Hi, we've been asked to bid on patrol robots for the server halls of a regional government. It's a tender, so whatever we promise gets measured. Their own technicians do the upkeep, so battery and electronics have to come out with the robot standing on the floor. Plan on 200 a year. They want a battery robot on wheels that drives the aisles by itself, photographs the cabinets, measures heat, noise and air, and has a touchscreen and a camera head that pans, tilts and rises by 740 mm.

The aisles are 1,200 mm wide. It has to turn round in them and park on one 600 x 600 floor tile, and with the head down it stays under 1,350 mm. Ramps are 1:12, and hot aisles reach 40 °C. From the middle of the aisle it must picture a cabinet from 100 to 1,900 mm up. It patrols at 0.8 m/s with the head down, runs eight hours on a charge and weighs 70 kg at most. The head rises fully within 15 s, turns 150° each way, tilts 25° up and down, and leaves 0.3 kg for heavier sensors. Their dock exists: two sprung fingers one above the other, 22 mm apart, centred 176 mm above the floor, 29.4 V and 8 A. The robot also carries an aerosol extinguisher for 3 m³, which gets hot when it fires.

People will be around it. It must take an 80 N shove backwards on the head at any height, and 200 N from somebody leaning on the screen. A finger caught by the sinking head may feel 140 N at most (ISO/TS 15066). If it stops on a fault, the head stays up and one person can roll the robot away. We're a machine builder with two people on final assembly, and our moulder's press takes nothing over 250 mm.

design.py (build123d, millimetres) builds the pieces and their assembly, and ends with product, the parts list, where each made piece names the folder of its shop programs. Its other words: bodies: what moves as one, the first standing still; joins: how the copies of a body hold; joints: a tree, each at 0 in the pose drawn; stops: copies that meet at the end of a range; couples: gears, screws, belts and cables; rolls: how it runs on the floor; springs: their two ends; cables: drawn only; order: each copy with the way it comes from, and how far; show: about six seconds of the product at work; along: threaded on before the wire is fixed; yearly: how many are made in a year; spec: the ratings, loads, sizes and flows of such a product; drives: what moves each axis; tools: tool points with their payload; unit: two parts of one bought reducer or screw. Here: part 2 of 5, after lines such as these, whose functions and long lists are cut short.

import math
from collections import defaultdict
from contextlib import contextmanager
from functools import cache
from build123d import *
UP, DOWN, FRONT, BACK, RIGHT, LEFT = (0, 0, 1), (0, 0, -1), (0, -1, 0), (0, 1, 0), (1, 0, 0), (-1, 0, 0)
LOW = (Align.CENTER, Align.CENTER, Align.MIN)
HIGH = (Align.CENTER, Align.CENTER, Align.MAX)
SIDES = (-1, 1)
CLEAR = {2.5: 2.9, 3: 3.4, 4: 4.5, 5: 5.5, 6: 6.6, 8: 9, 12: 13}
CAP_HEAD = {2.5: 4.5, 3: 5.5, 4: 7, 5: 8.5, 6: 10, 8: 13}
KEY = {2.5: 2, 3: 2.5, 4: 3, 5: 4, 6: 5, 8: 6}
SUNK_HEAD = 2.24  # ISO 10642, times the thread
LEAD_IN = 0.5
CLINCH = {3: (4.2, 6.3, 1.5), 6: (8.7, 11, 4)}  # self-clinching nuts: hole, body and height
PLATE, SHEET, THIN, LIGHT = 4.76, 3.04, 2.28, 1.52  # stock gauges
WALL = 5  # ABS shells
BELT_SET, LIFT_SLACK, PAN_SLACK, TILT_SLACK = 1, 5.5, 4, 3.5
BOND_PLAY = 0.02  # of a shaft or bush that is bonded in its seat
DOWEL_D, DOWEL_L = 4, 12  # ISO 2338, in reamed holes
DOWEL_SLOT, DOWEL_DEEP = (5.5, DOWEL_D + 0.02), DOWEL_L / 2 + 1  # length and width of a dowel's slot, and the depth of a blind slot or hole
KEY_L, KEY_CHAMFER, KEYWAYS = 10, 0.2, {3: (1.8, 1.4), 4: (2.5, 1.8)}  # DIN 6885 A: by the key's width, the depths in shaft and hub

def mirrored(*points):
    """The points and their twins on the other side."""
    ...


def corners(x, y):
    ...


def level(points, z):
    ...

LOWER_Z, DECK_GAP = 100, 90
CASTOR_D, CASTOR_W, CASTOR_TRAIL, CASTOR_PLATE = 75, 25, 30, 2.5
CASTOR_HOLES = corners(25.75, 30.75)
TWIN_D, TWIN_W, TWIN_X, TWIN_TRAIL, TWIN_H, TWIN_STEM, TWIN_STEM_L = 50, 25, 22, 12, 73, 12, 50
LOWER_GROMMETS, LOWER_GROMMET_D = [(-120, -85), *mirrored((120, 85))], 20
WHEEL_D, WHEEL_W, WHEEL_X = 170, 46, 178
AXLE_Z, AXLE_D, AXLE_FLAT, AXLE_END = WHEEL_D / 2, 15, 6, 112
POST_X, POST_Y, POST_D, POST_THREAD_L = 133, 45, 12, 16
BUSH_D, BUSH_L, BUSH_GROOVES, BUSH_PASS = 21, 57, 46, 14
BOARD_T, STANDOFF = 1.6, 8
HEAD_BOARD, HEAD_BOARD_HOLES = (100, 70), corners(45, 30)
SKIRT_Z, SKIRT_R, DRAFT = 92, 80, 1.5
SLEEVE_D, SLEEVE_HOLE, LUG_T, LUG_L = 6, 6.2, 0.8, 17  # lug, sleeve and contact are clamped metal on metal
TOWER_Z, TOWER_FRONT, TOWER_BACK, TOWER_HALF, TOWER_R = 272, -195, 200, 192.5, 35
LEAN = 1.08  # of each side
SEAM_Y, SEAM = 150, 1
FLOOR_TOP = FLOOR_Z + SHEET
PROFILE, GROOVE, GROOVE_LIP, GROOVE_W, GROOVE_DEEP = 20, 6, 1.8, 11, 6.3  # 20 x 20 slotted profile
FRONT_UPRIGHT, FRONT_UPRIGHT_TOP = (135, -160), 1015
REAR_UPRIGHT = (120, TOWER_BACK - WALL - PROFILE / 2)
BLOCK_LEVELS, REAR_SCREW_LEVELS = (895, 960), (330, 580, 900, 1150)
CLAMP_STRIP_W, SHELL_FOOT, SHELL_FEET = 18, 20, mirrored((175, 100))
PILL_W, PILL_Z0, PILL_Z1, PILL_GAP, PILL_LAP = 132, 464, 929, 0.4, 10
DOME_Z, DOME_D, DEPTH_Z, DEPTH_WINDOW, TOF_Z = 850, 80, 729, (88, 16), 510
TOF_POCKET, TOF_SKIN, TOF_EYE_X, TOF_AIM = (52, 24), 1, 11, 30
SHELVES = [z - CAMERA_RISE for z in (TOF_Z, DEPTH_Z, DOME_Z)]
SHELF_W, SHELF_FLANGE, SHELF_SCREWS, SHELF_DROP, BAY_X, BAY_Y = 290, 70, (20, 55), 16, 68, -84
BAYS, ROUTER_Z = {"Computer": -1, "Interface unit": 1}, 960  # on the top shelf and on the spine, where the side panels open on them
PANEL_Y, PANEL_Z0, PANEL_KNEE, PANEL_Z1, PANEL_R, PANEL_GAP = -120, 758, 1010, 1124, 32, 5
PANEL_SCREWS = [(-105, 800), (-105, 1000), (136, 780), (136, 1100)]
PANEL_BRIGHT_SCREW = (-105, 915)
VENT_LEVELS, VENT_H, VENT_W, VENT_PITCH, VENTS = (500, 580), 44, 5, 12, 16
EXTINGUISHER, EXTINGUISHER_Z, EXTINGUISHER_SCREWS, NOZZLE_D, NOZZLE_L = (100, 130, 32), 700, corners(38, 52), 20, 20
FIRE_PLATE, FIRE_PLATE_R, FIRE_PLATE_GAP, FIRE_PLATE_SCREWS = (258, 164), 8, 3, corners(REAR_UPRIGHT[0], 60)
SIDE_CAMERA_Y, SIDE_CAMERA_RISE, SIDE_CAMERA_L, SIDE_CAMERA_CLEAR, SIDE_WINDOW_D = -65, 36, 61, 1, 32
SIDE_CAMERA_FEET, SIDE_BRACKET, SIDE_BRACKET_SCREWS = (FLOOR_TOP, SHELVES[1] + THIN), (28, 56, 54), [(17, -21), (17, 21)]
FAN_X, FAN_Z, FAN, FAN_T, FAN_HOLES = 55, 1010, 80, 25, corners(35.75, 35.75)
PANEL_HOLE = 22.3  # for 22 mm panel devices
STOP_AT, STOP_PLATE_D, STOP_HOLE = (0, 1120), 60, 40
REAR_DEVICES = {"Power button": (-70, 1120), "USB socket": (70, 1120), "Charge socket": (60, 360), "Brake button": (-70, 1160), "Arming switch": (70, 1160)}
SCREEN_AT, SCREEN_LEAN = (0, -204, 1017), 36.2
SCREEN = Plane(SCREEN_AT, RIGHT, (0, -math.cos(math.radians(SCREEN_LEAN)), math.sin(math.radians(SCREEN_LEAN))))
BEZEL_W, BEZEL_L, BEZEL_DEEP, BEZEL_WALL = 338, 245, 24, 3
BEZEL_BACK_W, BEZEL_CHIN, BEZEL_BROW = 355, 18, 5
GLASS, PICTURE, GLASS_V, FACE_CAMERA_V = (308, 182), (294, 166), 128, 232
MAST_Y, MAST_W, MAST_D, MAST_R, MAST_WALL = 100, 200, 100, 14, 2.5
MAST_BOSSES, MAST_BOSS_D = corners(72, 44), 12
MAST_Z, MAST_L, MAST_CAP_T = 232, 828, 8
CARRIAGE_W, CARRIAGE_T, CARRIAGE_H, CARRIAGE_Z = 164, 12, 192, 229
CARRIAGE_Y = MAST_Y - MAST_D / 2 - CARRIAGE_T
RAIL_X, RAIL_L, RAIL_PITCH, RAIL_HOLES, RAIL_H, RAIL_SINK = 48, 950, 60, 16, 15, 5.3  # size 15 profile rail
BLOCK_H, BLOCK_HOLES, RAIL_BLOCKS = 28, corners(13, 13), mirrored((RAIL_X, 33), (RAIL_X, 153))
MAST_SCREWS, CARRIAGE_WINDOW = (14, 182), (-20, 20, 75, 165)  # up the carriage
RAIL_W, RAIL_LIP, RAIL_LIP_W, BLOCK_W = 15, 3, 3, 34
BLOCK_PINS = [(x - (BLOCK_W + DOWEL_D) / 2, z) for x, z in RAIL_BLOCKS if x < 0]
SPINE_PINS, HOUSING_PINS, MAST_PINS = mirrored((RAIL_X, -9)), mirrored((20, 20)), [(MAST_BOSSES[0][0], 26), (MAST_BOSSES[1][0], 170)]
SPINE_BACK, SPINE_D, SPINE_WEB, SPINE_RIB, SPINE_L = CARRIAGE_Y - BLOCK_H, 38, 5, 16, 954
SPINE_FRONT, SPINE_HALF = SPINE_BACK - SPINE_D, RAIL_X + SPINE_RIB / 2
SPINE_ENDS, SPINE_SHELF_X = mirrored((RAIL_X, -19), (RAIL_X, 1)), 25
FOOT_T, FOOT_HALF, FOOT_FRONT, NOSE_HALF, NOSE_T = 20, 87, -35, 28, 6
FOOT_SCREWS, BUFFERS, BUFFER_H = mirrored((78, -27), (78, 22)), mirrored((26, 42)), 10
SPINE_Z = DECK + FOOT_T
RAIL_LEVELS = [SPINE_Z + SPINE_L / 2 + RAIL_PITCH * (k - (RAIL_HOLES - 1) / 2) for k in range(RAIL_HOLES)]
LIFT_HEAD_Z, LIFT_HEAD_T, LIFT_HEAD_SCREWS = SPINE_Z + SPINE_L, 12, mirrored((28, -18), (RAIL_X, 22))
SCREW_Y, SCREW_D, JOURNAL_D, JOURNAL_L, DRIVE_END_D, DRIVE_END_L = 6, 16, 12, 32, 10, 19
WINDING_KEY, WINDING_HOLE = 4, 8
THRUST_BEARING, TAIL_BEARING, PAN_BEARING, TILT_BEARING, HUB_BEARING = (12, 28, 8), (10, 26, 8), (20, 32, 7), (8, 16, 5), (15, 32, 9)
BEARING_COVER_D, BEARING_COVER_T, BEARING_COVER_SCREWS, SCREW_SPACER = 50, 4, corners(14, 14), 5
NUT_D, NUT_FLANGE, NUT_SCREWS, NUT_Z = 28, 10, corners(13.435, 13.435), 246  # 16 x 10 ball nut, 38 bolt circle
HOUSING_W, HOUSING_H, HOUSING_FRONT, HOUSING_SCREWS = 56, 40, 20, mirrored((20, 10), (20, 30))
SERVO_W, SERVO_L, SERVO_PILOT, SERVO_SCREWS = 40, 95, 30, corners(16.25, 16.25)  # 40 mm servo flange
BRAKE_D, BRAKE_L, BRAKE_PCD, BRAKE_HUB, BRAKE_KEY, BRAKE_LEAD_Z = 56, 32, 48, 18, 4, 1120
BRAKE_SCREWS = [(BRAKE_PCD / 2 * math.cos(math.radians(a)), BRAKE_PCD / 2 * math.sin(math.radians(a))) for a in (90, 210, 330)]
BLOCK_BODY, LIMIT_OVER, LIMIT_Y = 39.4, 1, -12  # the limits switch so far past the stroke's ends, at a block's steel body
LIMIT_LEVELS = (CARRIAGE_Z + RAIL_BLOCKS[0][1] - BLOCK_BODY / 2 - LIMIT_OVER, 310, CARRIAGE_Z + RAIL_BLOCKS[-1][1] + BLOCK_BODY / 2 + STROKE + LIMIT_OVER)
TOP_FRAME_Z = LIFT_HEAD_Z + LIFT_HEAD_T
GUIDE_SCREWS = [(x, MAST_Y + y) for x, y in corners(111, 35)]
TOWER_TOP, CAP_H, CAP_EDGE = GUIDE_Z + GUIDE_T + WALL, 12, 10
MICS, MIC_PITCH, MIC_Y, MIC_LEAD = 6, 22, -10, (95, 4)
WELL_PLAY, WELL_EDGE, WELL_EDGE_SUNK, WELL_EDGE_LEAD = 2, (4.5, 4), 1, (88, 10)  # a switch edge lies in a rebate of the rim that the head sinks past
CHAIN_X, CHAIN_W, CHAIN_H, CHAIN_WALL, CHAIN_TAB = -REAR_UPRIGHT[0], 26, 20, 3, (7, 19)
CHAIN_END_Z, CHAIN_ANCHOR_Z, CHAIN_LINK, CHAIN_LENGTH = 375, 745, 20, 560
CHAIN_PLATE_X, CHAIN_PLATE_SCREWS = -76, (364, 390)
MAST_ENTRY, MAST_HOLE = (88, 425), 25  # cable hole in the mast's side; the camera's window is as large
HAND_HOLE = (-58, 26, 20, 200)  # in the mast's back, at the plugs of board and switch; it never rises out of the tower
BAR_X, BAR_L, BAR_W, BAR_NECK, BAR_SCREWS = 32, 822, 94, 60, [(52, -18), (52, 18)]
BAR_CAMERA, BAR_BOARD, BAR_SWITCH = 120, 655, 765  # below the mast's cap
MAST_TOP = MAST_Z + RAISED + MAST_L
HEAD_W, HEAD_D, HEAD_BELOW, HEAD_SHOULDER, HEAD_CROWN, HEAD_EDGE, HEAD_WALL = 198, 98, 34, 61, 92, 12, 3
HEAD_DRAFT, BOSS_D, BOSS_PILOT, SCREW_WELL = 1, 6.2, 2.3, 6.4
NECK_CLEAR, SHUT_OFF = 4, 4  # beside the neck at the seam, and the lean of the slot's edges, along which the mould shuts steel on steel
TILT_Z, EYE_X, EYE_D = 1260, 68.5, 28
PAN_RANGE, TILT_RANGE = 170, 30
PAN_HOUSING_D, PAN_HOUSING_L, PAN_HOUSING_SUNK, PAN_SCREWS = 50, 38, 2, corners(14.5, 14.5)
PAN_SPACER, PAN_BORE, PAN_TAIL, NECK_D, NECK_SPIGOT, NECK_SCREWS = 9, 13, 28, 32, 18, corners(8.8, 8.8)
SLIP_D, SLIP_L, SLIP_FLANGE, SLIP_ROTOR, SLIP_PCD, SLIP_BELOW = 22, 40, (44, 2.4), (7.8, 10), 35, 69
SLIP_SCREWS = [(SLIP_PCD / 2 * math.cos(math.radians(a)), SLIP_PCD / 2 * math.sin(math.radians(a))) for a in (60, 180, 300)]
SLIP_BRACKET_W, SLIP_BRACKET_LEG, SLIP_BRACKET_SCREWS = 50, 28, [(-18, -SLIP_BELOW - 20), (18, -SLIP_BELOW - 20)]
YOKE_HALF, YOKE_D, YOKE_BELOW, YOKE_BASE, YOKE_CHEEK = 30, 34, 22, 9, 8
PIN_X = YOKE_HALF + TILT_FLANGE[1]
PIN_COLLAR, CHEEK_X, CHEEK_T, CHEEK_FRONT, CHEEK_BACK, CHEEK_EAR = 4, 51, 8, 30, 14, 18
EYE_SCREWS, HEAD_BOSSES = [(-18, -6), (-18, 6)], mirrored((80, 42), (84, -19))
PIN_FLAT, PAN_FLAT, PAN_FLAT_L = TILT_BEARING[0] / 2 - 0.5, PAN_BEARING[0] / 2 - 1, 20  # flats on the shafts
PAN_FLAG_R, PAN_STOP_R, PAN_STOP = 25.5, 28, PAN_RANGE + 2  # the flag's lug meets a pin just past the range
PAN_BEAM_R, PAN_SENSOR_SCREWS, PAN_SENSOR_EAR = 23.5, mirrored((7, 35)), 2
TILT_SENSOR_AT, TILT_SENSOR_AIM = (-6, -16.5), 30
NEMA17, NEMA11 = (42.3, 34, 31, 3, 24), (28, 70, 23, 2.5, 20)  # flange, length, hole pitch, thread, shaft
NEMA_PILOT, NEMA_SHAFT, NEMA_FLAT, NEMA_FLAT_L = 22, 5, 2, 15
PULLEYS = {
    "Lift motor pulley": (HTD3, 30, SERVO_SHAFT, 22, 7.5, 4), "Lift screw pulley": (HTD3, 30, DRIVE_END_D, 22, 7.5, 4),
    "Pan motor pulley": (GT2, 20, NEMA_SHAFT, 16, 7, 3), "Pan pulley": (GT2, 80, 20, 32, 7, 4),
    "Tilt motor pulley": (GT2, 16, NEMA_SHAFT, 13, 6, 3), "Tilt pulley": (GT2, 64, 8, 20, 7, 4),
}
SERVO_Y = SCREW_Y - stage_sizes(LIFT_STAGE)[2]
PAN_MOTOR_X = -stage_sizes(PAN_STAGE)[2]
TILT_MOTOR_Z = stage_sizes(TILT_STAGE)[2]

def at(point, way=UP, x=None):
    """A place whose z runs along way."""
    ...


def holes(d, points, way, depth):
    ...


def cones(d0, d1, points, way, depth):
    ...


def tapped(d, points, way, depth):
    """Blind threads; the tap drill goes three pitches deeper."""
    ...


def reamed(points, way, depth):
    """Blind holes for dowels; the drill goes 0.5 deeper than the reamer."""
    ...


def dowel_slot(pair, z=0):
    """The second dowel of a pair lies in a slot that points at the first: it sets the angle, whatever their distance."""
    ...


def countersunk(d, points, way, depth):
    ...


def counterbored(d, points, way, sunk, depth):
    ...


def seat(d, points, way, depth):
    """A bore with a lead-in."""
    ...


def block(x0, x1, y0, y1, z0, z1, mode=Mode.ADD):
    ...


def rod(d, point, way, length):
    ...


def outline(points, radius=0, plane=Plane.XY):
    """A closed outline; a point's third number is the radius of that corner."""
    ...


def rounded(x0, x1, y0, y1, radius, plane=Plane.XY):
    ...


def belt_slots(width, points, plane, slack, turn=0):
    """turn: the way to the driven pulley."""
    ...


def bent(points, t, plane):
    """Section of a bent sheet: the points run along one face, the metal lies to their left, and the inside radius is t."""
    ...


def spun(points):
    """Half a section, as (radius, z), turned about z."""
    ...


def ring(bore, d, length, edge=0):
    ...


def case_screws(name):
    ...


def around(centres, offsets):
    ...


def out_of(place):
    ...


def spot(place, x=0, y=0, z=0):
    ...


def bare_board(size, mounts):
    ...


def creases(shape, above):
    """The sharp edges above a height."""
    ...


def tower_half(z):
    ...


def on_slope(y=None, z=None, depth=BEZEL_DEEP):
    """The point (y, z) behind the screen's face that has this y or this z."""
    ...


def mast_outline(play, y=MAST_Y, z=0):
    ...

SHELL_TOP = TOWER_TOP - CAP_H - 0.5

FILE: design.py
def on_side(side, depth):
    """Place of a flat 5 mm piece whose outer face lies this deep in the tower's side; its x is the robot's y, its y the height."""
    lean = math.radians(LEAN)
    return at((side * tower_half(0), 0, 0), (math.cos(lean), 0, side * math.sin(lean)), BACK) * Pos(0, 0, depth if side < 0 else -depth - WALL)


@cache
def tower_body():
    with BuildPart(mode=Mode.PRIVATE) as body:
        z0, z1 = TOWER_Z - 20, TOWER_TOP + 20
        extrude(outline([(-tower_half(z0), z0), (tower_half(z0), z0), (tower_half(z1), z1), (-tower_half(z1), z1)], plane=Plane.XZ.offset(-TOWER_BACK)), TOWER_BACK - TOWER_FRONT)
        fillet([e for e in body.edges() if e.length > 600], TOWER_R)
    return body.part


def tower_skin(y0, y1):
    """The tower's outside between two seams, up to the screen's slope."""
    with BuildPart(mode=Mode.PRIVATE) as body:
        add(tower_body())
        block(-300, 300, y0, y1, TOWER_Z, SHELL_TOP, Mode.INTERSECT)
        split(bisect_by=SCREEN.offset(-BEZEL_DEEP - 0.5), keep=Keep.BOTTOM)
    seam = y1 if y0 < TOWER_FRONT else y0
    return Shell([f for f in body.faces() if abs(f.normal_at().Z) < 0.1 and abs(f.center().Y - seam) > 0.01])


def panel_outline(grow, back):
    """The side panel's cut-out, grown all round; its slanted edge follows the screen."""
    lean = math.radians(SCREEN_LEAN)
    y, z0, z1 = PANEL_Y - grow, PANEL_Z0 - grow, PANEL_Z1 + grow
    knee = PANEL_KNEE + grow * math.tan(lean / 2)
    return [(back, z0, 0), (back, z1, 0), (y + (z1 - knee) * math.tan(lean), z1, PANEL_R + grow), (y, knee, 2 * PANEL_R + grow), (y, z0, PANEL_R + grow)]


def pill(grow, plane):
    with BuildSketch(mode=Mode.PRIVATE) as sketch:
        with Locations((0, (PILL_Z0 + PILL_Z1) / 2)):
            SlotOverall(PILL_Z1 - PILL_Z0 + 2 * grow, PILL_W + 2 * grow, rotation=90)
    return plane * sketch.sketch


SIDE_WINDOWS = [(SIDE_CAMERA_Y, round(foot + SIDE_CAMERA_RISE)) for foot in SIDE_CAMERA_FEET]


def make_front_shell():
    with BuildPart() as shell:
        add(Solid.thicken(tower_skin(TOWER_FRONT - 1, SEAM_Y), -WALL))
        extrude(pill(PILL_GAP, Plane.XZ.offset(-TOWER_FRONT)), -WALL, mode=Mode.SUBTRACT)
        for side in SIDES:
            wall = Plane(on_side(side, 0)).offset(-1)
            extrude(outline(panel_outline(0, SEAM_Y + 5), plane=wall), WALL + 2, mode=Mode.SUBTRACT)
            with BuildSketch(wall):
                with Locations(*[(0, z) for z in VENT_LEVELS]):
                    with GridLocations(VENT_PITCH, 0, VENTS, 1):
                        SlotOverall(VENT_H, VENT_W, rotation=90)
            extrude(amount=WALL + 2, mode=Mode.SUBTRACT)
        holes(SIDE_WINDOW_D, [spot(on_side(1, 0), y, z, -1) for y, z in SIDE_WINDOWS], out_of(on_side(1, 0)), WALL + 2)
    return shell.part


def make_rear_shell():
    with BuildPart() as shell:
        add(Solid.thicken(tower_skin(SEAM_Y + SEAM, TOWER_BACK + 1), -WALL))
        with BuildSketch(Plane.XZ.offset(-TOWER_BACK)):
            for k in range(-3, 4):
                with Locations(*[(side * FAN_X, FAN_Z + 10.5 * k) for side in SIDES]):
                    SlotOverall(round(2 * math.sqrt(38**2 - (10.5 * k) ** 2)), 5.5)
            with Locations(*REAR_DEVICES.values()):
                Circle(PANEL_HOLE / 2)
            with Locations(STOP_AT):
                Circle(STOP_HOLE / 2)
            with Locations((0, EXTINGUISHER_Z)):
                RectangleRounded(*[size + 2 * FIRE_PLATE_GAP for size in FIRE_PLATE], FIRE_PLATE_R + FIRE_PLATE_GAP)
            with Locations(*around(mirrored((FAN_X, FAN_Z)), FAN_HOLES), *mirrored(*[(REAR_UPRIGHT[0], z) for z in REAR_SCREW_LEVELS])):
                Circle(2.6)
        extrude(amount=WALL, mode=Mode.SUBTRACT)
    return shell.part


def make_extinguisher_plate():
    """It is the extinguisher's carrier and heat shield, and comes off from outside when the cartridge is changed."""
    with BuildPart() as plate:
        with BuildSketch():
            RectangleRounded(*FIRE_PLATE, FIRE_PLATE_R)
        extrude(amount=LIGHT)
        holes(NOZZLE_D + 1, [(0, 0, 0)], UP, LIGHT)
        holes(CLEAR[4], level(EXTINGUISHER_SCREWS + FIRE_PLATE_SCREWS, 0), UP, LIGHT)
    return plate.part


def make_stop_plate():
    """The yellow ground of the stop button; it holds the button's contacts 8 clear of the mast."""
    return ring(PANEL_HOLE, STOP_PLATE_D, WALL)


def make_side_panel():
    with BuildPart() as panel:
        extrude(outline(panel_outline(-PANEL_GAP, SEAM_Y)), WALL)
        holes(CLEAR[3], level([*PANEL_SCREWS, PANEL_BRIGHT_SCREW], 0), UP, WALL)
    return panel.part


def make_panel_seat():
    """Bonded behind the cut-out, it is the floor of the groove, and its long leg laps the rear seam."""
    lap, near, far = 15, SEAM_Y - 24, SEAM_Y + 12
    edge = panel_outline(lap, near)
    with BuildPart() as backing:
        extrude(outline([(near, FLOOR_TOP + 20, 3), (far, FLOOR_TOP + 20, 3), (far, TOP_FRAME_Z - 8, 3), (near, TOP_FRAME_Z - 8, 3), *edge[1:], edge[0]]), WALL)
        extrude(outline(panel_outline(-26, near)), WALL, mode=Mode.SUBTRACT)
        holes(4, level([*PANEL_SCREWS, PANEL_BRIGHT_SCREW], 0), UP, WALL)  # M3 heat-set inserts
    return backing.part


def tof_pocket():
    with BuildSketch(mode=Mode.PRIVATE) as pocket:
        with Locations((0, TOF_Z)):
            SlotOverall(*TOF_POCKET)
    return pocket.sketch


def make_pill_panel():
    """Black acrylic that passes infrared. A pocket in its back leaves a thin skin before the ToF camera."""
    with BuildPart() as panel:
        extrude(pill(0, Plane.XY), WALL)
        with BuildSketch():
            with Locations((0, DOME_Z)):
                Circle(DOME_D / 2 + 0.5)
            with Locations((0, DEPTH_Z)):
                SlotOverall(*DEPTH_WINDOW)
        extrude(amount=WALL, mode=Mode.SUBTRACT)
        extrude(tof_pocket(), WALL - TOF_SKIN, mode=Mode.SUBTRACT)
    return panel.part


def make_pill_seat():
    with BuildPart() as backing:
        extrude(pill(PILL_LAP + 2, Plane.XY), WALL)
        extrude(pill(-PILL_LAP, Plane.XY), WALL, mode=Mode.SUBTRACT)
    return backing.part


SHELL_BLOCK_T = FRONT_UPRIGHT[1] - PROFILE / 2 - TOWER_FRONT - WALL


def make_shell_block():
    with BuildPart() as boss:
        extrude(rounded(-9, 9, -20, 20, 3), SHELL_BLOCK_T)
        holes(5, [(0, 0, 0)], UP, SHELL_BLOCK_T)  # M4 heat-set insert
    return boss.part


def make_clamp_strip():
    """It bridges the upright's groove under the heads of the front shell's screws."""
    apart = BLOCK_LEVELS[1] - BLOCK_LEVELS[0]
    with BuildPart() as strip:
        with BuildSketch():
            RectangleRounded(CLAMP_STRIP_W, apart + CLAMP_STRIP_W, 3)
        extrude(amount=SHEET)
        holes(CLEAR[4], [(0, side * apart / 2, 0) for side in SIDES], UP, SHEET)
    return strip.part


def make_shell_foot():
    """Its +x side leans with the wall that it is bonded to; the origin lies under its screw."""
    wall = [tower_half(FLOOR_TOP + z) - WALL / math.cos(math.radians(LEAN)) - SHELL_FEET[-1][0] for z in (0, SHELL_FOOT)]
    with BuildPart() as foot:
        extrude(outline([(-9, 0, 2), (wall[0], 0), (wall[1], SHELL_FOOT), (-9, SHELL_FOOT, 2)], plane=Plane.XZ), SHELL_FOOT / 2, both=True)
        holes(CLEAR[5], [(0, 0, 0)], UP, SHELL_FOOT)
    return foot.part


@cache
def bezel_body(inset, below=0):
    """The black housing of the screen: it flares from its face to the tower, most at the chin."""
    def section(w):
        f = -w / BEZEL_DEEP
        side, chin, brow = [f * flare - inset * math.hypot(1, flare / BEZEL_DEEP) for flare in ((BEZEL_BACK_W - BEZEL_W) / 2, BEZEL_CHIN, BEZEL_BROW)]
        x, big, small = BEZEL_W / 2 + side, 38 + 12 * f - inset, 8 + 4 * f - inset
        return outline([(-x, -chin, big), (x, -chin, big), (x, BEZEL_L + brow, small), (-x, BEZEL_L + brow, small)], plane=Plane.XY.offset(w))
    with BuildPart(mode=Mode.PRIVATE) as body:
        loft([section(-BEZEL_DEEP - below), section(-inset)])
        fillet(body.edges().group_by(Axis.Z)[-1], 5 - inset)
    return body.part


def bezel_window():
    return rounded(-GLASS[0] / 2 - 0.5, GLASS[0] / 2 + 0.5, GLASS_V - GLASS[1] / 2 - 0.5, GLASS_V + GLASS[1] / 2 + 0.5, 5)


def make_screen_housing():
    with BuildPart() as housing:
        add(bezel_body(0))
        add(bezel_body(BEZEL_WALL, 1), mode=Mode.SUBTRACT)
        extrude(bezel_window(), -BEZEL_WALL - 1, mode=Mode.SUBTRACT)
        holes(11, [(0, FACE_CAMERA_V, 0)], DOWN, BEZEL_WALL + 1)
    return housing.part


@cache
def cap_body(inset, below=0):
    """The origin lies in the cap's rim."""
    rim = TOWER_TOP - CAP_H
    flare = 20 * math.tan(math.radians(DRAFT)) - inset
    half, back, radius, top = tower_half(rim) + flare, TOWER_BACK + flare, TOWER_R + flare, CAP_H - inset
    front = [on_slope(z=rim + z, depth=BEZEL_DEEP + 0.5 + inset)[0] for z in (-20, top)]
    with BuildPart(mode=Mode.PRIVATE) as body:
        extrude(outline([(-half, -100), (half, -100), (half, back, radius), (-half, back, radius)], plane=Plane.XY.offset(-20)), top + 20, taper=DRAFT)
        extrude(outline([(front[0], -20), (front[1], top), (-120, top), (-120, -20)], plane=Plane.YZ), 200, both=True, mode=Mode.SUBTRACT)
        fillet(creases(body.part, -19), CAP_EDGE - inset)
        split(bisect_by=Plane.XY.offset(-below))
    return body.part


def well_rebate():
    return mast_outline(WELL_PLAY + WELL_EDGE[0] + 0.1, z=CAP_H)


def make_top_cap():
    with BuildPart() as cap:
        add(cap_body(0))
        add(cap_body(WALL, 1), mode=Mode.SUBTRACT)
        extrude(mast_outline(WELL_PLAY), CAP_H, mode=Mode.SUBTRACT)
        extrude(well_rebate(), -WELL_EDGE_SUNK, mode=Mode.SUBTRACT)
        holes(4, level([WELL_EDGE_LEAD], CAP_H), DOWN, WALL)
        holes(WINDING_HOLE, [(0, SCREW_Y, CAP_H)], DOWN, WALL)
        countersunk(3, level(GUIDE_SCREWS, CAP_H), DOWN, WALL)
        holes(2.8, [(MIC_PITCH * (k - (MICS - 1) / 2), MIC_Y, CAP_H) for k in range(MICS)], DOWN, WALL)
    return cap.part


# Lift


def lift_motor_slots():
    return belt_slots(SERVO_PILOT + 0.1, [(0, SERVO_Y)], Plane.XY, LIFT_SLACK, 90) + belt_slots(CLEAR[4], around([(0, SERVO_Y)], SERVO_SCREWS), Plane.XY, LIFT_SLACK, 90)


def make_lift_foot():
    """It holds the screw's thrust bearings and, on its nose, the motor."""
    back, tip = CARRIAGE_Y + CARRIAGE_T, SERVO_Y - 25
    half = [(NOSE_HALF, tip, 5), (NOSE_HALF, FOOT_FRONT, 7), (FOOT_HALF, FOOT_FRONT, 5), (FOOT_HALF, back, 5)]
    with BuildPart() as foot:
        extrude(outline(half + [(-x, y, r) for x, y, r in half[::-1]]), FOOT_T)
        block(-FOOT_HALF, FOOT_HALF, tip, FOOT_FRONT, NOSE_T, FOOT_T, Mode.SUBTRACT)
        seat(THRUST_BEARING[1], [(0, SCREW_Y, FOOT_T)], DOWN, 2 * THRUST_BEARING[2])
        holes(24, [(0, SCREW_Y, 0)], UP, FOOT_T)
        extrude(lift_motor_slots(), NOSE_T, mode=Mode.SUBTRACT)
        holes(CLEAR[6], level(FOOT_SCREWS, 0), UP, FOOT_T)
        counterbored(6, level(SPINE_ENDS, 0), UP, 7, FOOT_T)
        holes(DOWEL_D, level(SPINE_PINS[:1], 0), UP, FOOT_T)
        extrude(dowel_slot(SPINE_PINS, FOOT_T), DOWEL_DEEP, DOWN, mode=Mode.SUBTRACT)
        tapped(4, level(around([(0, SCREW_Y)], BEARING_COVER_SCREWS) + BUFFERS, FOOT_T), DOWN, 10)
    return foot.part


def make_bearing_cover():
    with BuildPart() as cover:
        add(ring(23, BEARING_COVER_D, BEARING_COVER_T))
        holes(CLEAR[4], level(BEARING_COVER_SCREWS, 0), UP, BEARING_COVER_T)
    return cover.part


def make_screw_spacer():
    return ring(JOURNAL_D + 0.1, 16.5, SCREW_SPACER)


def spine_section(stock=0):
    """stock lies on the rails' seats and lips."""
    rib, back, web = SPINE_HALF - SPINE_RIB, SPINE_BACK + stock, SPINE_FRONT + SPINE_WEB
    lip, inner, top = RAIL_X - RAIL_W / 2 + stock, RAIL_X - RAIL_W / 2 - RAIL_LIP_W, SPINE_BACK + RAIL_LIP
    half = [(SPINE_HALF, SPINE_FRONT, 1), (SPINE_HALF, back, 0), (lip, back, 0), (lip, top, 0), (inner, top, 0), (inner, SPINE_BACK - RAIL_LIP, 0), (rib, SPINE_BACK - 2 * RAIL_LIP, 0), (rib, web, 4)]
    return outline(half + [(-x, y, r) for x, y, r in half[::-1]])

def make_spine():
    with BuildPart() as spine:
        extrude(spine_section(), SPINE_L)
        tapped(4, mirrored(*[(RAIL_X, SPINE_BACK, z - SPINE_Z) for z in RAIL_LEVELS]), FRONT, 12)
        tapped(6, level(SPINE_ENDS, 0), UP, 14)
        tapped(6, level(SPINE_ENDS, SPINE_L), DOWN, 16)
        reamed(level(SPINE_PINS, 0), UP, DOWEL_DEEP)
        reamed(level(SPINE_PINS, SPINE_L), DOWN, DOWEL_DEEP)
        holes(4, mirrored(*[(SPINE_SHELF_X, SPINE_FRONT, z - SHELF_DROP - SPINE_Z) for z in SHELVES]), BACK, SPINE_WEB)
        holes(3, [(x, SPINE_FRONT, ROUTER_Z + z - SPINE_Z) for x, z in case_screws("Router")], BACK, SPINE_WEB)
        holes(LOWER_GROMMET_D, [(0, SPINE_FRONT, BRAKE_LEAD_Z - SPINE_Z)], BACK, SPINE_WEB)
        tapped(3, [(SPINE_HALF, LIMIT_Y + s * 4, z - SPINE_Z) for z in LIMIT_LEVELS for s in SIDES], LEFT, 7)
    return spine.part


def make_lift_head():
    """The screw's top bearing floats in it, and the brake hangs under it."""
    with BuildPart() as head:
        extrude(rounded(-SPINE_HALF - 2, SPINE_HALF + 2, SPINE_FRONT, CARRIAGE_Y + CARRIAGE_T - 2, 4), LIFT_HEAD_T)
        holes(TAIL_BEARING[1], [(0, SCREW_Y, 0)], UP, LIFT_HEAD_T)
        seat(TAIL_BEARING[1], [(0, SCREW_Y, LIFT_HEAD_T)], DOWN, 1)
        counterbored(6, level(SPINE_ENDS, LIFT_HEAD_T), DOWN, 6.5, LIFT_HEAD_T)
        holes(5, level(LIFT_HEAD_SCREWS, 0), UP, LIFT_HEAD_T)
        holes(4, level(BUFFERS, 0), UP, LIFT_HEAD_T)
        holes(3, level(around([(0, SCREW_Y)], BRAKE_SCREWS), 0), UP, LIFT_HEAD_T)
        holes(DOWEL_D, level(SPINE_PINS[:1], 0), UP, LIFT_HEAD_T)
        extrude(dowel_slot(SPINE_PINS), LIFT_HEAD_T, UP, mode=Mode.SUBTRACT)
    return head.part


CARRIAGE_PAIRS = (MAST_PINS, around([(0, NUT_Z - CARRIAGE_Z)], HOUSING_PINS))
CARRIAGE_PINS = BLOCK_PINS + [first for first, _ in CARRIAGE_PAIRS]


def make_carriage():
    """Lying flat: x across, y up the mast, z toward the rails."""
    with BuildPart() as carriage:
        extrude(rounded(-CARRIAGE_W / 2, CARRIAGE_W / 2, 0, CARRIAGE_H, 4), CARRIAGE_T)
        extrude(rounded(*CARRIAGE_WINDOW, 10), CARRIAGE_T, mode=Mode.SUBTRACT)
        counterbored(4, level(around(RAIL_BLOCKS, BLOCK_HOLES), 0), UP, 6.5, CARRIAGE_T)
        counterbored(5, level(around([(0, NUT_Z - CARRIAGE_Z)], HOUSING_SCREWS), 0), UP, 5.5, CARRIAGE_T)
        counterbored(5, mirrored(*[(MAST_BOSSES[-1][0], y, CARRIAGE_T) for y in MAST_SCREWS]), DOWN, 5.5, CARRIAGE_T)
        holes(4, [(CHAIN_PLATE_X, z - CARRIAGE_Z, 0) for z in CHAIN_PLATE_SCREWS], UP, CARRIAGE_T)
        holes(DOWEL_D, level(CARRIAGE_PINS, 0), UP, CARRIAGE_T)
        extrude([dowel_slot(pair) for pair in CARRIAGE_PAIRS], CARRIAGE_T, UP, mode=Mode.SUBTRACT)
    return carriage.part


def make_nut_housing():
    back = CARRIAGE_Y - SCREW_Y
    with BuildPart() as housing:
        extrude(rounded(-HOUSING_W / 2, HOUSING_W / 2, -HOUSING_FRONT, back, 3), HOUSING_H)
        seat(NUT_D + 0.1, [(0, 0, 0)], UP, HOUSING_H)
        tapped(5, level(NUT_SCREWS, 0), UP, 12)
        tapped(5, [(x, back, z) for x, z in HOUSING_SCREWS], FRONT, 11)
        reamed([(x, back, z) for x, z in HOUSING_PINS], FRONT, DOWEL_DEEP)
    return housing.part


def make_chain_plate():
    """Flat, as it stands: x across, y up."""
    with BuildPart() as plate:
        extrude(rounded(CHAIN_X - CHAIN_W / 2, CHAIN_PLATE_X + 6, CHAIN_PLATE_SCREWS[0] - 9, CHAIN_END_Z + CHAIN_TAB[1] + 7, 4), PLATE)
        holes(CLEAR[4], [(CHAIN_PLATE_X, z, 0) for z in CHAIN_PLATE_SCREWS], UP, PLATE)
        holes(4, [(CHAIN_X, CHAIN_END_Z + z, 0) for z in CHAIN_TAB], UP, PLATE)
    return plate.part


def mast_section():
    """A hollow extrusion with four screw bosses, and two grooves that the camera bar slides in."""
    inside = MAST_D / 2 - MAST_WALL
    with BuildSketch(mode=Mode.PRIVATE) as room:
        add(mast_outline(-MAST_WALL, 0))
        with Locations(*MAST_BOSSES):
            Rectangle(MAST_BOSS_D, MAST_BOSS_D, mode=Mode.SUBTRACT)
        with Locations(*around([(BAR_X + THIN / 2, 0)], corners((THIN + 0.6 + MAST_WALL) / 2, inside))):
            Rectangle(MAST_WALL, 10, mode=Mode.SUBTRACT)
    with BuildSketch(mode=Mode.PRIVATE) as section:
        add(mast_outline(0, 0))
        add(room.sketch, mode=Mode.SUBTRACT)
    return section.sketch


def hand_hole():
    return rounded(*HAND_HOLE, 15, Plane.XZ.offset(-MAST_D / 2))


def make_mast():
    with BuildPart() as mast:
        extrude(mast_section(), MAST_L)
        extrude(hand_hole(), MAST_WALL, FRONT, mode=Mode.SUBTRACT)
        holes(DOWEL_D, [(x, -MAST_D / 2, CARRIAGE_Z + z - MAST_Z) for x, z in MAST_PINS], BACK, MAST_BOSS_D)
        tapped(4, level(MAST_BOSSES, MAST_L), DOWN, 12)
        holes(5, mirrored(*[(MAST_BOSSES[-1][0], -MAST_D / 2, CARRIAGE_Z + z - MAST_Z) for z in MAST_SCREWS]), BACK, MAST_BOSS_D)
        holes(MAST_HOLE, [(MAST_W / 2, 0, MAST_L - BAR_CAMERA)], LEFT, MAST_WALL)
        holes(MAST_HOLE, [(-MAST_W / 2, MAST_ENTRY[0] - MAST_Y, MAST_ENTRY[1] - MAST_Z)], RIGHT, MAST_WALL)
    return mast.part


def make_mast_cap():
    with BuildPart() as cap:
        extrude(mast_outline(0, 0), MAST_CAP_T)
        chamfer(cap.edges().group_by(Axis.Z)[-1], 1)
        seat(PAN_HOUSING_D + 0.1, [(0, 0, 0)], UP, PAN_HOUSING_SUNK)
        holes(28, [(0, 0, 0)], UP, MAST_CAP_T)
        countersunk(4, level(MAST_BOSSES, MAST_CAP_T), DOWN, MAST_CAP_T)
        countersunk(3, level(PAN_SCREWS, MAST_CAP_T), DOWN, MAST_CAP_T)
        holes(4, level(BAR_SCREWS, 0), UP, MAST_CAP_T)
    return cap.part


BAR_CAMERA_SCREWS = [(-10, -10), (10, 10)]
BAR_NUTS = around([(0, -BAR_SWITCH)], case_screws("Mast switch")) + [(y, z - BAR_BOARD) for z, y in HEAD_BOARD_HOLES] + SLIP_BRACKET_SCREWS


def make_camera_bar():
    """It hangs from the mast's cap, whose underside is z = 0."""
    neck = 20
    with BuildPart() as bar:
        extrude(bent([(BAR_SCREWS[0][0] + 10, 0), (BAR_X, 0), (BAR_X, -neck - 1)], THIN, Plane.XZ), BAR_NECK / 2, both=True)
        extrude(rounded(-BAR_W / 2, BAR_W / 2, -BAR_L, -neck, 4, Plane.YZ.offset(BAR_X)), THIN)
        holes(CLEAR[4], level(BAR_SCREWS, 0), DOWN, THIN)
        holes(14, [(BAR_X, 0, -BAR_CAMERA)], RIGHT, THIN)
        holes(CLEAR[3], [(BAR_X, y, z - BAR_CAMERA) for y, z in BAR_CAMERA_SCREWS], RIGHT, THIN)
        holes(CLINCH[3][0], [(BAR_X, y, z) for y, z in BAR_NUTS], RIGHT, THIN)
    return bar.part


def make_slip_ring_bracket():
    """Screwed to the camera bar, it holds the slip ring under the pan shaft; the mast cap's underside is z = 0."""
    with BuildPart() as bracket:
        extrude(bent([(BAR_X, -SLIP_BELOW - SLIP_BRACKET_LEG), (BAR_X, -SLIP_BELOW), (-SLIP_BRACKET_W / 2, -SLIP_BELOW)], THIN, Plane.XZ), SLIP_BRACKET_W / 2, both=True)
        holes(SLIP_D + 0.5, [(0, 0, -SLIP_BELOW)], DOWN, THIN)
        holes(CLINCH[3][0], level(SLIP_SCREWS, -SLIP_BELOW), DOWN, THIN)
        holes(CLEAR[3], [(BAR_X, y, z) for y, z in SLIP_BRACKET_SCREWS], LEFT, THIN)
    return bracket.part


def make_head_board():
    return bare_board(HEAD_BOARD, HEAD_BOARD_HOLES)


# Pan and tilt


def make_pan_housing():
    with BuildPart() as housing:
        add(ring(28, PAN_HOUSING_D, PAN_HOUSING_L, LEAD_IN))
        for z, way in ((0, UP), (PAN_HOUSING_L, DOWN)):
            seat(PAN_BEARING[1], [(0, 0, z)], way, PAN_BEARING[2])
            tapped(3, level(PAN_SCREWS, z), way, 8)
    return housing.part


def pan_shaft_profile():
    """From the tail to the spigot; z = 0 is the shoulder on the upper bearing."""
    r, tail, neck = (PAN_BEARING[0] - BOND_PLAY) / 2, -PAN_HOUSING_L - PAN_TAIL, MAST_CAP_T - PAN_HOUSING_SUNK + 1
    top, spigot = TILT_Z - YOKE_BELOW - MAST_TOP - PAN_HOUSING_SUNK, NECK_SPIGOT / 2 - 0.02
    return [(r - LEAD_IN, tail), (r, tail + LEAD_IN), (r, 0), (11.7, 0), (11.7, neck), (NECK_D / 2, neck), (NECK_D / 2, top), (spigot, top), (spigot, top + 3 - LEAD_IN), (spigot - LEAD_IN, top + 3)]


def make_pan_shaft():
    profile = pan_shaft_profile()
    with BuildPart() as shaft:
        spun([(PAN_BORE / 2, profile[0][1]), *profile, (PAN_BORE / 2, profile[-1][1])])
        tapped(3, level(NECK_SCREWS, profile[-3][1]), DOWN, 9)
        block(-6, 6, -PAN_BEARING[0], -PAN_FLAT, profile[0][1], profile[0][1] + PAN_FLAT_L, Mode.SUBTRACT)  # for flag and pulley
    return shaft.part


def make_pan_spacer():
    return ring(PAN_BEARING[0] + 0.1, 23.5, PAN_SPACER)


def make_pan_plate():
    """It carries the pan's motor, sensor and stop pin, and shuts the lower bearing in."""
    left, half, ear = PAN_MOTOR_X - 23, PAN_HOUSING_D / 2 + 1, PAN_SENSOR_SCREWS[0][1] + 6
    with BuildPart() as plate:
        extrude(outline([(left, -half), (half, -half), (half, ear), (-half, ear), (-half, half), (left, half)], 6), SHEET)
        holes(28, [(0, 0, 0)], UP, SHEET)
        extrude(belt_slots(NEMA_PILOT + 0.3, [(PAN_MOTOR_X, 0)], Plane.XY, PAN_SLACK), SHEET, mode=Mode.SUBTRACT)
        extrude(belt_slots(CLEAR[3], around([(PAN_MOTOR_X, 0)], corners(NEMA17[2] / 2, NEMA17[2] / 2)), Plane.XY, PAN_SLACK), SHEET, mode=Mode.SUBTRACT)
        holes(CLEAR[3], level(PAN_SCREWS, 0), UP, SHEET)
        holes(3, level(PAN_SENSOR_SCREWS, 0), UP, SHEET)
        holes(DOWEL_D, [(-PAN_STOP_R, 0, 0)], UP, SHEET)
    return plate.part


def make_pan_flag():
    """A half moon that breaks the sensor's beam while the head is turned to one side, so that homing knows which way to turn. Its lug is the pan's stop."""
    lug = PAN_STOP_R * math.sin(math.radians(PAN_STOP)) - DOWEL_D / 2
    with BuildSketch(mode=Mode.PRIVATE) as hole:
        Circle(PAN_BEARING[0] / 2 + 0.1)
        split(bisect_by=Plane.XZ.offset(PAN_FLAT + 0.1), keep=Keep.BOTTOM)
    with BuildPart() as flag:
        with BuildSketch():
            Circle(PAN_FLAG_R)
            Rectangle(PAN_FLAG_R, 2 * PAN_FLAG_R, align=(Align.MAX, Align.CENTER), mode=Mode.SUBTRACT)
            Circle(PULLEYS["Pan pulley"][3] / 2)
            add(rounded(0, PAN_STOP_R + DOWEL_D / 2, -lug, lug, 1))
            add(hole.sketch, mode=Mode.SUBTRACT)
        extrude(amount=THIN)
    return flag.part


def tilt_motor_slots():
    face, screws = Plane.YZ.offset(YOKE_HALF - YOKE_CHEEK), around([(0, TILT_MOTOR_Z)], corners(NEMA11[2] / 2, NEMA11[2] / 2))
    return belt_slots(NEMA_PILOT + 0.1, [(0, TILT_MOTOR_Z)], face, TILT_SLACK, -90) + belt_slots(CLEAR[2.5], screws, face, TILT_SLACK, -90)


def make_yoke():
    """The origin lies on the tilt axis; the tall cheek carries the tilt motor."""
    inner, floor, top, short = YOKE_HALF - YOKE_CHEEK, YOKE_BASE - YOKE_BELOW, TILT_MOTOR_Z + 17, 13
    section = [(-YOKE_HALF, -YOKE_BELOW, 1), (YOKE_HALF, -YOKE_BELOW, 1), (YOKE_HALF, top, 1), (inner, top, 1), (inner, floor, 5), (-inner, floor, 5), (-inner, short, 1), (-YOKE_HALF, short, 1)]
    with BuildPart() as yoke:
        extrude(outline(section, plane=Plane.XZ), YOKE_D / 2, both=True)
        seat(NECK_SPIGOT, [(0, 0, -YOKE_BELOW)], UP, YOKE_BASE)
        holes(CLEAR[3], level(NECK_SCREWS, -YOKE_BELOW), UP, YOKE_BASE)
        for side in SIDES:
            seat(TILT_BEARING[1], [(side * YOKE_HALF, 0, 0)], (-side, 0, 0), YOKE_CHEEK)
        extrude(tilt_motor_slots(), YOKE_CHEEK, mode=Mode.SUBTRACT)
        tapped(3, [(-YOKE_HALF, *TILT_SENSOR_AT)], RIGHT, 7.5)
    return yoke.part


PIN_END, PIN_FLAT_FROM, PIN_COLLAR_D = CHEEK_X + CHEEK_T - 0.5, CHEEK_X - PULLEYS["Tilt pulley"][4], 10.4


def tilt_pin_profile():
    """z = 0 is the middle of the yoke; the collar lies on the bearing of the driven side."""
    r, collar = (TILT_BEARING[0] - BOND_PLAY) / 2, PIN_COLLAR_D / 2
    return [(r - LEAD_IN, -PIN_END), (r, LEAD_IN - PIN_END), (r, PIN_X), (collar, PIN_X), (collar, PIN_X + PIN_COLLAR), (r, PIN_X + PIN_COLLAR), (r, PIN_END - LEAD_IN), (r - LEAD_IN, PIN_END)]


def make_tilt_pin():
    """One shaft through both bearings, with a flat at each end for the set screws of cheeks and pulley."""
    with BuildPart() as pin:
        spun([(0, -PIN_END), *tilt_pin_profile(), (0, PIN_END)])
        block(PIN_FLAT, 6, -5, 5, PIN_FLAT_FROM, PIN_END, Mode.SUBTRACT)
        block(PIN_FLAT, 6, -5, 5, -PIN_END, -PIN_FLAT_FROM, Mode.SUBTRACT)
    return pin.part


def make_tilt_spacer():
    return ring(TILT_BEARING[0] + 0.1, PIN_COLLAR_D, CHEEK_X - PIN_X)


def make_head_cheek():
    """Lying flat: x toward the rear, y up. It joins the tilt's shaft to a camera and to the front shell; its lower edge is the flag of the tilt's home sensor."""
    ear, waist, step = CHEEK_EAR + 6, 12, CHEEK_T - CHEEK_FRONT
    half = [(CHEEK_BACK, waist, 6), (step, waist, 3.5), (step, ear, 1), (-CHEEK_FRONT, ear, 1)]
    with BuildPart() as cheek:
        extrude(outline(half + [(x, -y, r) for x, y, r in half[::-1]]), CHEEK_T)
        holes(TILT_BEARING[0], [(0, 0, 0)], UP, CHEEK_T)
        holes(CLEAR[3], level(EYE_SCREWS, 0), UP, CHEEK_T)
        holes(4, [(CHEEK_BACK, 0, CHEEK_T / 2)], LEFT, CHEEK_BACK)
        holes(3.2, [(-CHEEK_FRONT, side * CHEEK_EAR, CHEEK_T / 2) for side in SIDES], RIGHT, CHEEK_T)
    return cheek.part


@cache
def head_body(inset, side):
    """Half of an arched slab with round edges, about the tilt axis: from the seam to the front (-1) or the rear (1)."""
    half, rise = HEAD_W / 2, HEAD_CROWN - HEAD_SHOULDER
    arch = (half**2 + rise**2) / (2 * rise)
    with BuildPart(mode=Mode.PRIVATE) as body:
        with BuildSketch(Plane.XZ if side < 0 else Plane.XZ.rotated((0, 0, 180))) as face:
            with Locations((0, HEAD_CROWN - arch)):
                Circle(arch - inset)
            with Locations((0, inset - HEAD_BELOW)):
                Rectangle(HEAD_W - 2 * inset, 200, align=(Align.CENTER, Align.MIN), mode=Mode.INTERSECT)
            fillet(face.vertices().group_by(Axis.Y)[0], 15 - inset)
            fillet([v for v in face.vertices() if v.Y > 0 and abs(v.X) > half - 10], 24 - inset)
        extrude(amount=HEAD_D / 2 - inset, taper=HEAD_DRAFT)
        fillet(body.faces().sort_by(Axis.Y)[-(side > 0)].edges(), HEAD_EDGE - inset)
    return body.part


def pins(d, points, way, length):
    """Bosses, or the steel that cores them: they grow with their draft."""
    return [Solid.make_cone(d / 2, d / 2 + length * math.tan(math.radians(HEAD_DRAFT)), length, Plane(p, z_dir=way)) for p in points]


def neck_slot(side):
    """Half of the slot in which the neck swings."""
    swing = HEAD_BELOW * math.tan(math.radians(TILT_RANGE)) + NECK_D / 2 / math.cos(math.radians(TILT_RANGE)) + 2
    mouth = NECK_D / 2 + NECK_CLEAR
    end = mouth - swing * math.tan(math.radians(SHUT_OFF))
    with BuildPart(mode=Mode.PRIVATE) as slot:
        extrude(outline([(-mouth, 0, 0), (mouth, 0, 0), (end, side * swing), (-end, side * swing)], NECK_D / 2, Plane.XY.offset(-HEAD_BELOW - 1)), HEAD_WALL + 3)
    return slot.part


CHEEK_SCREWS = mirrored((CHEEK_X + CHEEK_T / 2, -CHEEK_EAR), (CHEEK_X + CHEEK_T / 2, CHEEK_EAR))


def make_head_front():
    """Its bosses take the screws of the cheeks and of the rear shell."""
    tips = [(x, -CHEEK_FRONT, z) for x, z in CHEEK_SCREWS + HEAD_BOSSES]
    with BuildPart() as shell:
        add(head_body(0, -1))
        add(head_body(HEAD_WALL, -1), mode=Mode.SUBTRACT)
        add(pins(BOSS_D, tips, FRONT, HEAD_D / 2 - CHEEK_FRONT - 1.5))
        add(neck_slot(-1), mode=Mode.SUBTRACT)
        cones(BOSS_PILOT, BOSS_PILOT - 0.3, tips, FRONT, HEAD_D / 2 - HEAD_WALL - CHEEK_FRONT)
        holes(EYE_D, mirrored((EYE_X, -HEAD_D / 2, 0)), BACK, HEAD_WALL + 2)
    return shell.part


def screw_wells():
    return pins(SCREW_WELL, [(x, HEAD_WALL - CHEEK_FRONT, z) for x, z in HEAD_BOSSES], BACK, HEAD_D / 2 + CHEEK_FRONT)


def make_head_rear():
    """Four tubes reach across to the front shell's bosses, and sit on their tips."""
    tips = [(x, -CHEEK_FRONT - 2, z) for x, z in HEAD_BOSSES]
    with BuildPart() as shell:
        add(head_body(0, 1))
        add(head_body(HEAD_WALL, 1), mode=Mode.SUBTRACT)
        add(pins(SCREW_WELL + 3.6, tips, BACK, HEAD_D / 2 + CHEEK_FRONT + 0.5))
        add([neck_slot(1), *screw_wells()], mode=Mode.SUBTRACT)
        holes(BOSS_D + 0.4, tips, BACK, 2)
        holes(3.4, tips, BACK, HEAD_WALL + 3)
    return shell.part

# Bought fasteners and small parts


def shank(d, length, start=0):
    edge = 0.12 * d
    spun([(0, -length), (d / 2 - edge, -length), (d / 2, edge - length), (d / 2, start), (0, start)])


def key_socket(across, top, depth):
    with BuildSketch(Plane.XY.offset(top), mode=Mode.PRIVATE) as socket:
        RegularPolygon(across / 2, 6, major_radius=False)
    extrude(socket.sketch, -depth, mode=Mode.SUBTRACT)


def make_cap_screw(d, length):
    with BuildPart() as screw:
        Cylinder(CAP_HEAD[d] / 2, d, align=LOW)
        shank(d, length)
        key_socket(KEY[d], d, 0.55 * d)
    return screw.part


def make_button_screw(d, length):
    with BuildPart() as screw:
        spun([(0, 0), (0.95 * d, 0), (0.95 * d, 0.1 * d), (0.75 * d, 0.35 * d), (0.4 * d, 0.55 * d), (0, 0.55 * d)])
        shank(d, length)
        key_socket({3: 2, 4: 2.5, 5: 3}[d], 0.55 * d, 0.35 * d)
    return screw.part


def make_sunk_screw(d, length):
    with BuildPart() as screw:
        Cone(d / 2, SUNK_HEAD * d / 2, (SUNK_HEAD - 1) * d / 2, align=HIGH)
        shank(d, length)
        key_socket({3: 2, 4: 2.5, 5: 3}[d], 0, 0.4 * d)
    return screw.part


def make_set_screw(d, length):
    with BuildPart() as screw:
        shank(d, length)
        key_socket(d / 2, 0, 0.4 * min(d, length))
    return screw.part


def make_tapping_screw(d, length):
    with BuildPart() as screw:
        spun([(0, -length), (0.3, -length), (d / 2, 0.8 * d - length), (d / 2, 0), (2.75, 0), (2.75, 1.4), (1.8, 2.4), (0, 2.4)])
        with Locations((0, 0, 2.4)), PolarLocations(0, 2, angular_range=180):
            Box(3, 0.7, 1.2, align=HIGH, mode=Mode.SUBTRACT)
    return screw.part


def make_nut(d, across, height):
    with BuildPart() as nut:
        with BuildSketch():
            RegularPolygon(across / 2, 6, major_radius=False)
            Circle(d / 2, mode=Mode.SUBTRACT)
        extrude(amount=height)
    return nut.part


def make_nylon_nut(d, across, height, total):
    with BuildPart() as nut:
        add(make_nut(d, across, height))
        add(Pos(0, 0, height) * ring(d, 0.94 * across, total - height))
    return nut.part


def make_lock_nut():
    with BuildPart() as nut:
        Box(19, 19, 8, align=LOW)
        chamfer(nut.edges().filter_by(Axis.Z), 1.5)
        holes(JOURNAL_D, [(0, 0, 0)], UP, 8)
    return nut.part


def make_dowel():
    with BuildPart() as dowel:
        Cylinder(DOWEL_D / 2, DOWEL_L, align=LOW)
        chamfer(dowel.edges().filter_by(GeomType.CIRCLE), 0.4)
    return dowel.part


def make_key(width):
    """It lies along x, on z = 0."""
    with BuildPart() as key:
        with BuildSketch():
            SlotOverall(KEY_L, width)
        extrude(amount=width)
        chamfer(key.faces().sort_by(Axis.Z)[0].edges() + key.faces().sort_by(Axis.Z)[-1].edges(), KEY_CHAMFER)
    return key.part


def make_lug():
    with BuildPart() as lug:
        add(ring(4.3, 9, LUG_T))
        block(3.5, LUG_L, -2, 2, 0, LUG_T)
        rod(5, (8, 0, 2.7), RIGHT, LUG_L - 8)
    return lug.part


def make_clinch_nut(d):
    hole, body, height = CLINCH[d]
    with BuildPart() as nut:
        spun([(d / 2, -0.9), (hole / 2, -0.9), (hole / 2, 0), (body / 2, 0), (body / 2, height), (d / 2, height)])
    return nut.part


def make_insert(d, length):
    with BuildPart() as insert:
        spun([(d / 2, -length), (d / 2 + 0.5, -length), (d / 2 + 0.5, 0), (d / 2, 0)])
    return insert.part


def make_slot_nut():
    """Its shoulders lie on z = 0, and the groove runs along y. The sprung ball presses on the groove's floor, so that the nut stays where it is pushed."""
    half, ball = [(2.9, 1.2), (2.9, 0), (5.2, 0), (5.2, -1.3), (3.2, -3.4)], 1.75
    with BuildPart() as nut:
        extrude(outline(half + [(-x, z) for x, z in half[::-1]], plane=Plane.XZ.offset(-10)), 15)
        with Locations((0, 6.5, GROOVE_LIP - GROOVE_DEEP + ball)):
            Sphere(ball)
        holes(4, [(0, 0, 2)], DOWN, 6)
    return nut.part


def make_standoff():
    with BuildPart() as standoff:
        with BuildSketch():
            RegularPolygon(2.75, 6, major_radius=False)
        extrude(amount=STANDOFF)
        shank(3, 6)
        holes(3, [(0, 0, STANDOFF)], DOWN, 6)
    return standoff.part


def make_blanking_plug():
    """Its head lies on the panel's face at z = 0."""
    r = WINDING_HOLE / 2
    with BuildPart() as plug:
        spun([(0, 1.5), (r + 2, 1.5, 1), (r + 2, 0), (r, 0), (r, -WALL), (r + 0.6, -WALL), (r - 1, -WALL - 2.5), (0, -WALL - 2.5)])
    return plug.part


def make_grommet(hole, bore, panel):
    r, lip = hole / 2, hole / 2 + 1.5
    with BuildPart() as grommet:
        spun([(bore / 2, 2, 0.8), (lip, 2, 0.8), (lip, 0), (r, 0), (r, -panel), (lip, -panel), (lip, -panel - 2, 0.8), (bore / 2, -panel - 2, 0.8)])
    return grommet.part


def make_bearing_ring(size, outer):
    bore, d, width = size
    race = bore + 0.32 * (d - bore)
    low, high = (race + 0.4, d) if outer else (bore, race)
    with BuildPart() as part:
        spun([(low / 2, 0), (high / 2, 0), (high / 2, width), (low / 2, width)])
        chamfer([e for e in part.edges().filter_by(GeomType.CIRCLE) if abs(2 * e.radius - (d if outer else bore)) < 0.01], 0.25)
    return part.part


def make_flanged_ring(size, flange):
    with BuildPart() as race:
        add(make_bearing_ring(size, True))
        add(Pos(0, 0, size[2] - flange[1]) * ring(size[1] - 1, *flange))
    return race.part


def make_circlip():
    with BuildPart() as clip:
        add(ring(9.6, 13.5, 1))
        block(0, 8, -0.7, 0.7, 0, 1, Mode.SUBTRACT)
    return clip.part


def make_buffer():
    with BuildPart() as buffer:
        spun([(0, 0), (6, 0), (6, 2), (4.5, BUFFER_H, 1), (0, BUFFER_H)])
        shank(4, 8)
    return buffer.part


# Bought wheels

CASTOR_AXLE = (0, CASTOR_TRAIL, CASTOR_D / 2 - LOWER_Z)
CASTOR_CROWN = -11.5


def make_castor_plate():
    with BuildPart() as plate:
        extrude(rounded(-33.5, 33.5, -38.5, 38.5, 6), -CASTOR_PLATE)
        holes(CLEAR[6], level(CASTOR_HOLES, 0), DOWN, CASTOR_PLATE)
        pin = CASTOR_CROWN - CASTOR_PLATE - 0.2
        spun([(0, -1), (18, -1), (18, -CASTOR_PLATE), (23, -6.7), (5, -6.7), (5, pin), (7.4, pin), (5, pin - 2.4), (0, pin - 2.4)])  # upper race and king pin
    return plate.part


def make_castor_fork():
    _, y, z = CASTOR_AXLE
    with BuildPart() as fork:
        extrude(bent([(16.5, z - 15), (16.5, CASTOR_CROWN), (-16.5, CASTOR_CROWN), (-16.5, z - 15)], CASTOR_PLATE, Plane.XZ), 60, both=True)
        side = [(-25, CASTOR_CROWN), (-25, CASTOR_CROWN - 9), (y - 3, z - 11, 8), (y + 14, z - 7, 8), (25, CASTOR_CROWN)]
        extrude(outline(side, plane=Plane.YZ), 30, both=True, mode=Mode.INTERSECT)
        spun([(0, CASTOR_CROWN), (25, CASTOR_CROWN), (23, -6.9), (0, -6.9)])  # lower race
        holes(10.2, [(0, 0, 0)], DOWN, 20)
        rod(8, (-20.5, y, z), RIGHT, 41)
        with BuildSketch(*[Plane((s * 16.5, y, z), z_dir=(s, 0, 0)) for s in SIDES]):
            RegularPolygon(6.5, 6, major_radius=False)
        extrude(amount=3.5)
    return fork.part


def make_castor_wheel():
    r, w = CASTOR_D / 2, CASTOR_W / 2
    half = [(4.1, 13.8), (9, 13.8), (9, 5), (25, 5), (25, w), (r, w, 4)]
    with BuildPart() as wheel:
        spun(half + [(p[0], -p[1], *p[2:]) for p in half[::-1]])
    return wheel.part


# The rear castor hangs from z = 0
TWIN_AXLES = mirrored((TWIN_X, TWIN_TRAIL, TWIN_D / 2 - TWIN_H))
TWIN_RACE_R, TWIN_RACE_Z, TWIN_CROWN, TWIN_PIN_Z, TWIN_HUB, TWIN_PLAY = 22, -7, -19, -13, 7, 0.2


def make_rear_castor_stem():
    """Stem, upper race and king pin; a hex key in the stem's tip holds it while its nut is drawn tight."""
    r = TWIN_STEM / 2
    with BuildPart() as stem:
        spun([(0, TWIN_STEM_L), (r - 1, TWIN_STEM_L), (r, TWIN_STEM_L - 1), (r, 0), (TWIN_RACE_R - 3, 0), (TWIN_RACE_R, -3), (TWIN_RACE_R, TWIN_RACE_Z),
              (6, TWIN_RACE_Z), (6, TWIN_PIN_Z), (12, TWIN_PIN_Z), (12, TWIN_PIN_Z - 3), (0, TWIN_PIN_Z - 3)])
        key_socket(5, TWIN_STEM_L, 5)
    return stem.part

def make_rear_castor_fork():
    """Its one leg stands between the wheels."""
    _, y, z = TWIN_AXLES[0]
    top, end = TWIN_RACE_Z - TWIN_PLAY, TWIN_X + TWIN_HUB + TWIN_PLAY
    with BuildPart() as fork:
        rod(2 * TWIN_RACE_R, (0, 0, TWIN_CROWN), UP, top - TWIN_CROWN)  # lower race
        holes(12 + TWIN_PLAY, [(0, 0, TWIN_CROWN)], UP, top - TWIN_CROWN)
        holes(25, [(0, 0, TWIN_CROWN)], UP, TWIN_PIN_Z + TWIN_PLAY - TWIN_CROWN)
        extrude(outline([(-19, TWIN_CROWN), (y - 6, z - 10, 6), (y + 11, z - 10, 6), (19, TWIN_CROWN)], plane=Plane.YZ), TWIN_X - TWIN_W / 2 - 2 - TWIN_PLAY, both=True)
        rod(8, (-end, y, z), RIGHT, 2 * end)
        for side in SIDES:
            rod(14, (side * end, y, z), (side, 0, 0), 3)
    return fork.part


def make_rear_castor_wheel():
    """z points away from the leg; the axle's head lies sunk in that side."""
    r, w = TWIN_D / 2, TWIN_W / 2
    with BuildPart() as wheel:
        spun([(4.1, -w - 2), (9, -w - 2), (9, -w), (r, -w, 3), (r, w, 3), (14, w), (14, TWIN_HUB), (4.1, TWIN_HUB)])
    return wheel.part


def make_post_bush():
    with BuildPart() as bush:
        add(ring(POST_D + 0.04, BUSH_D - BOND_PLAY, BUSH_L, 0.4))
        for z in ((BUSH_L - BUSH_GROOVES) / 2, (BUSH_L + BUSH_GROOVES) / 2 - 1.3):
            add(Pos(0, 0, z) * ring(BUSH_D - 1, BUSH_D + 1, 1.3), mode=Mode.SUBTRACT)
        holes(17.4, [(0, 0, 0), (0, 0, BUSH_L - 0.6)], UP, 0.6)  # the seals lie inside the sleeve
    return bush.part


# The hub motor's pieces lie about z, which points out of the robot
HUB_R, HUB_HALF, STATOR_R, STATOR_HALF, MAGNET_R = 68, WHEEL_W / 2, 58, 9, 62
HUB_BEARINGS = (-HUB_HALF, HUB_HALF - 3 - HUB_BEARING[2])
AXLE_OUT, BRAKE_DISC_Z = AXLE_END - WHEEL_X, HUB_HALF - 8


def make_hub_axle():
    with BuildPart() as axle:
        rod(AXLE_D, (0, 0, AXLE_OUT), UP, HUB_BEARINGS[1] + HUB_BEARING[2] - 0.5 - AXLE_OUT)
        holes(7, [(0, 0, AXLE_OUT)], UP, -AXLE_OUT - STATOR_HALF)
        block(-8, 8, -9, -AXLE_FLAT, AXLE_OUT, -HUB_HALF - 4, Mode.SUBTRACT)
    return axle.part


def make_hub_stator():
    with BuildPart() as stator:
        spun([(AXLE_D / 2, -STATOR_HALF), (14, -STATOR_HALF), (14, -2), (36, -2), (36, -STATOR_HALF), (STATOR_R, -STATOR_HALF),
              (STATOR_R, STATOR_HALF), (36, STATOR_HALF), (36, 2), (14, 2), (14, STATOR_HALF), (AXLE_D / 2, STATOR_HALF)])
        with PolarLocations(STATOR_R, 27):
            Box(34, 2.5, 2 * STATOR_HALF, mode=Mode.SUBTRACT)
    return stator.part


def make_hub_brake():
    """Magnet and spring-loaded armature, on the stator's web; drawn released."""
    with BuildPart() as brake:
        spun([(14, 2), (35, 2), (35, STATOR_HALF + 0.5), (52, STATOR_HALF + 0.5), (52, BRAKE_DISC_Z - 0.2), (26, BRAKE_DISC_Z - 0.2), (26, STATOR_HALF), (14, STATOR_HALF)])
    return brake.part


def make_hub_shell():
    floor, r = HUB_HALF - 3, HUB_BEARING[1] / 2
    with BuildPart() as shell:
        spun([(0, floor), (r, floor), (r, HUB_BEARINGS[1]), (r + 5, HUB_BEARINGS[1]), (r + 8, floor - 2), (MAGNET_R, floor - 2), (MAGNET_R, -HUB_HALF), (HUB_R, -HUB_HALF), (HUB_R, HUB_HALF), (0, HUB_HALF)])
    return shell.part
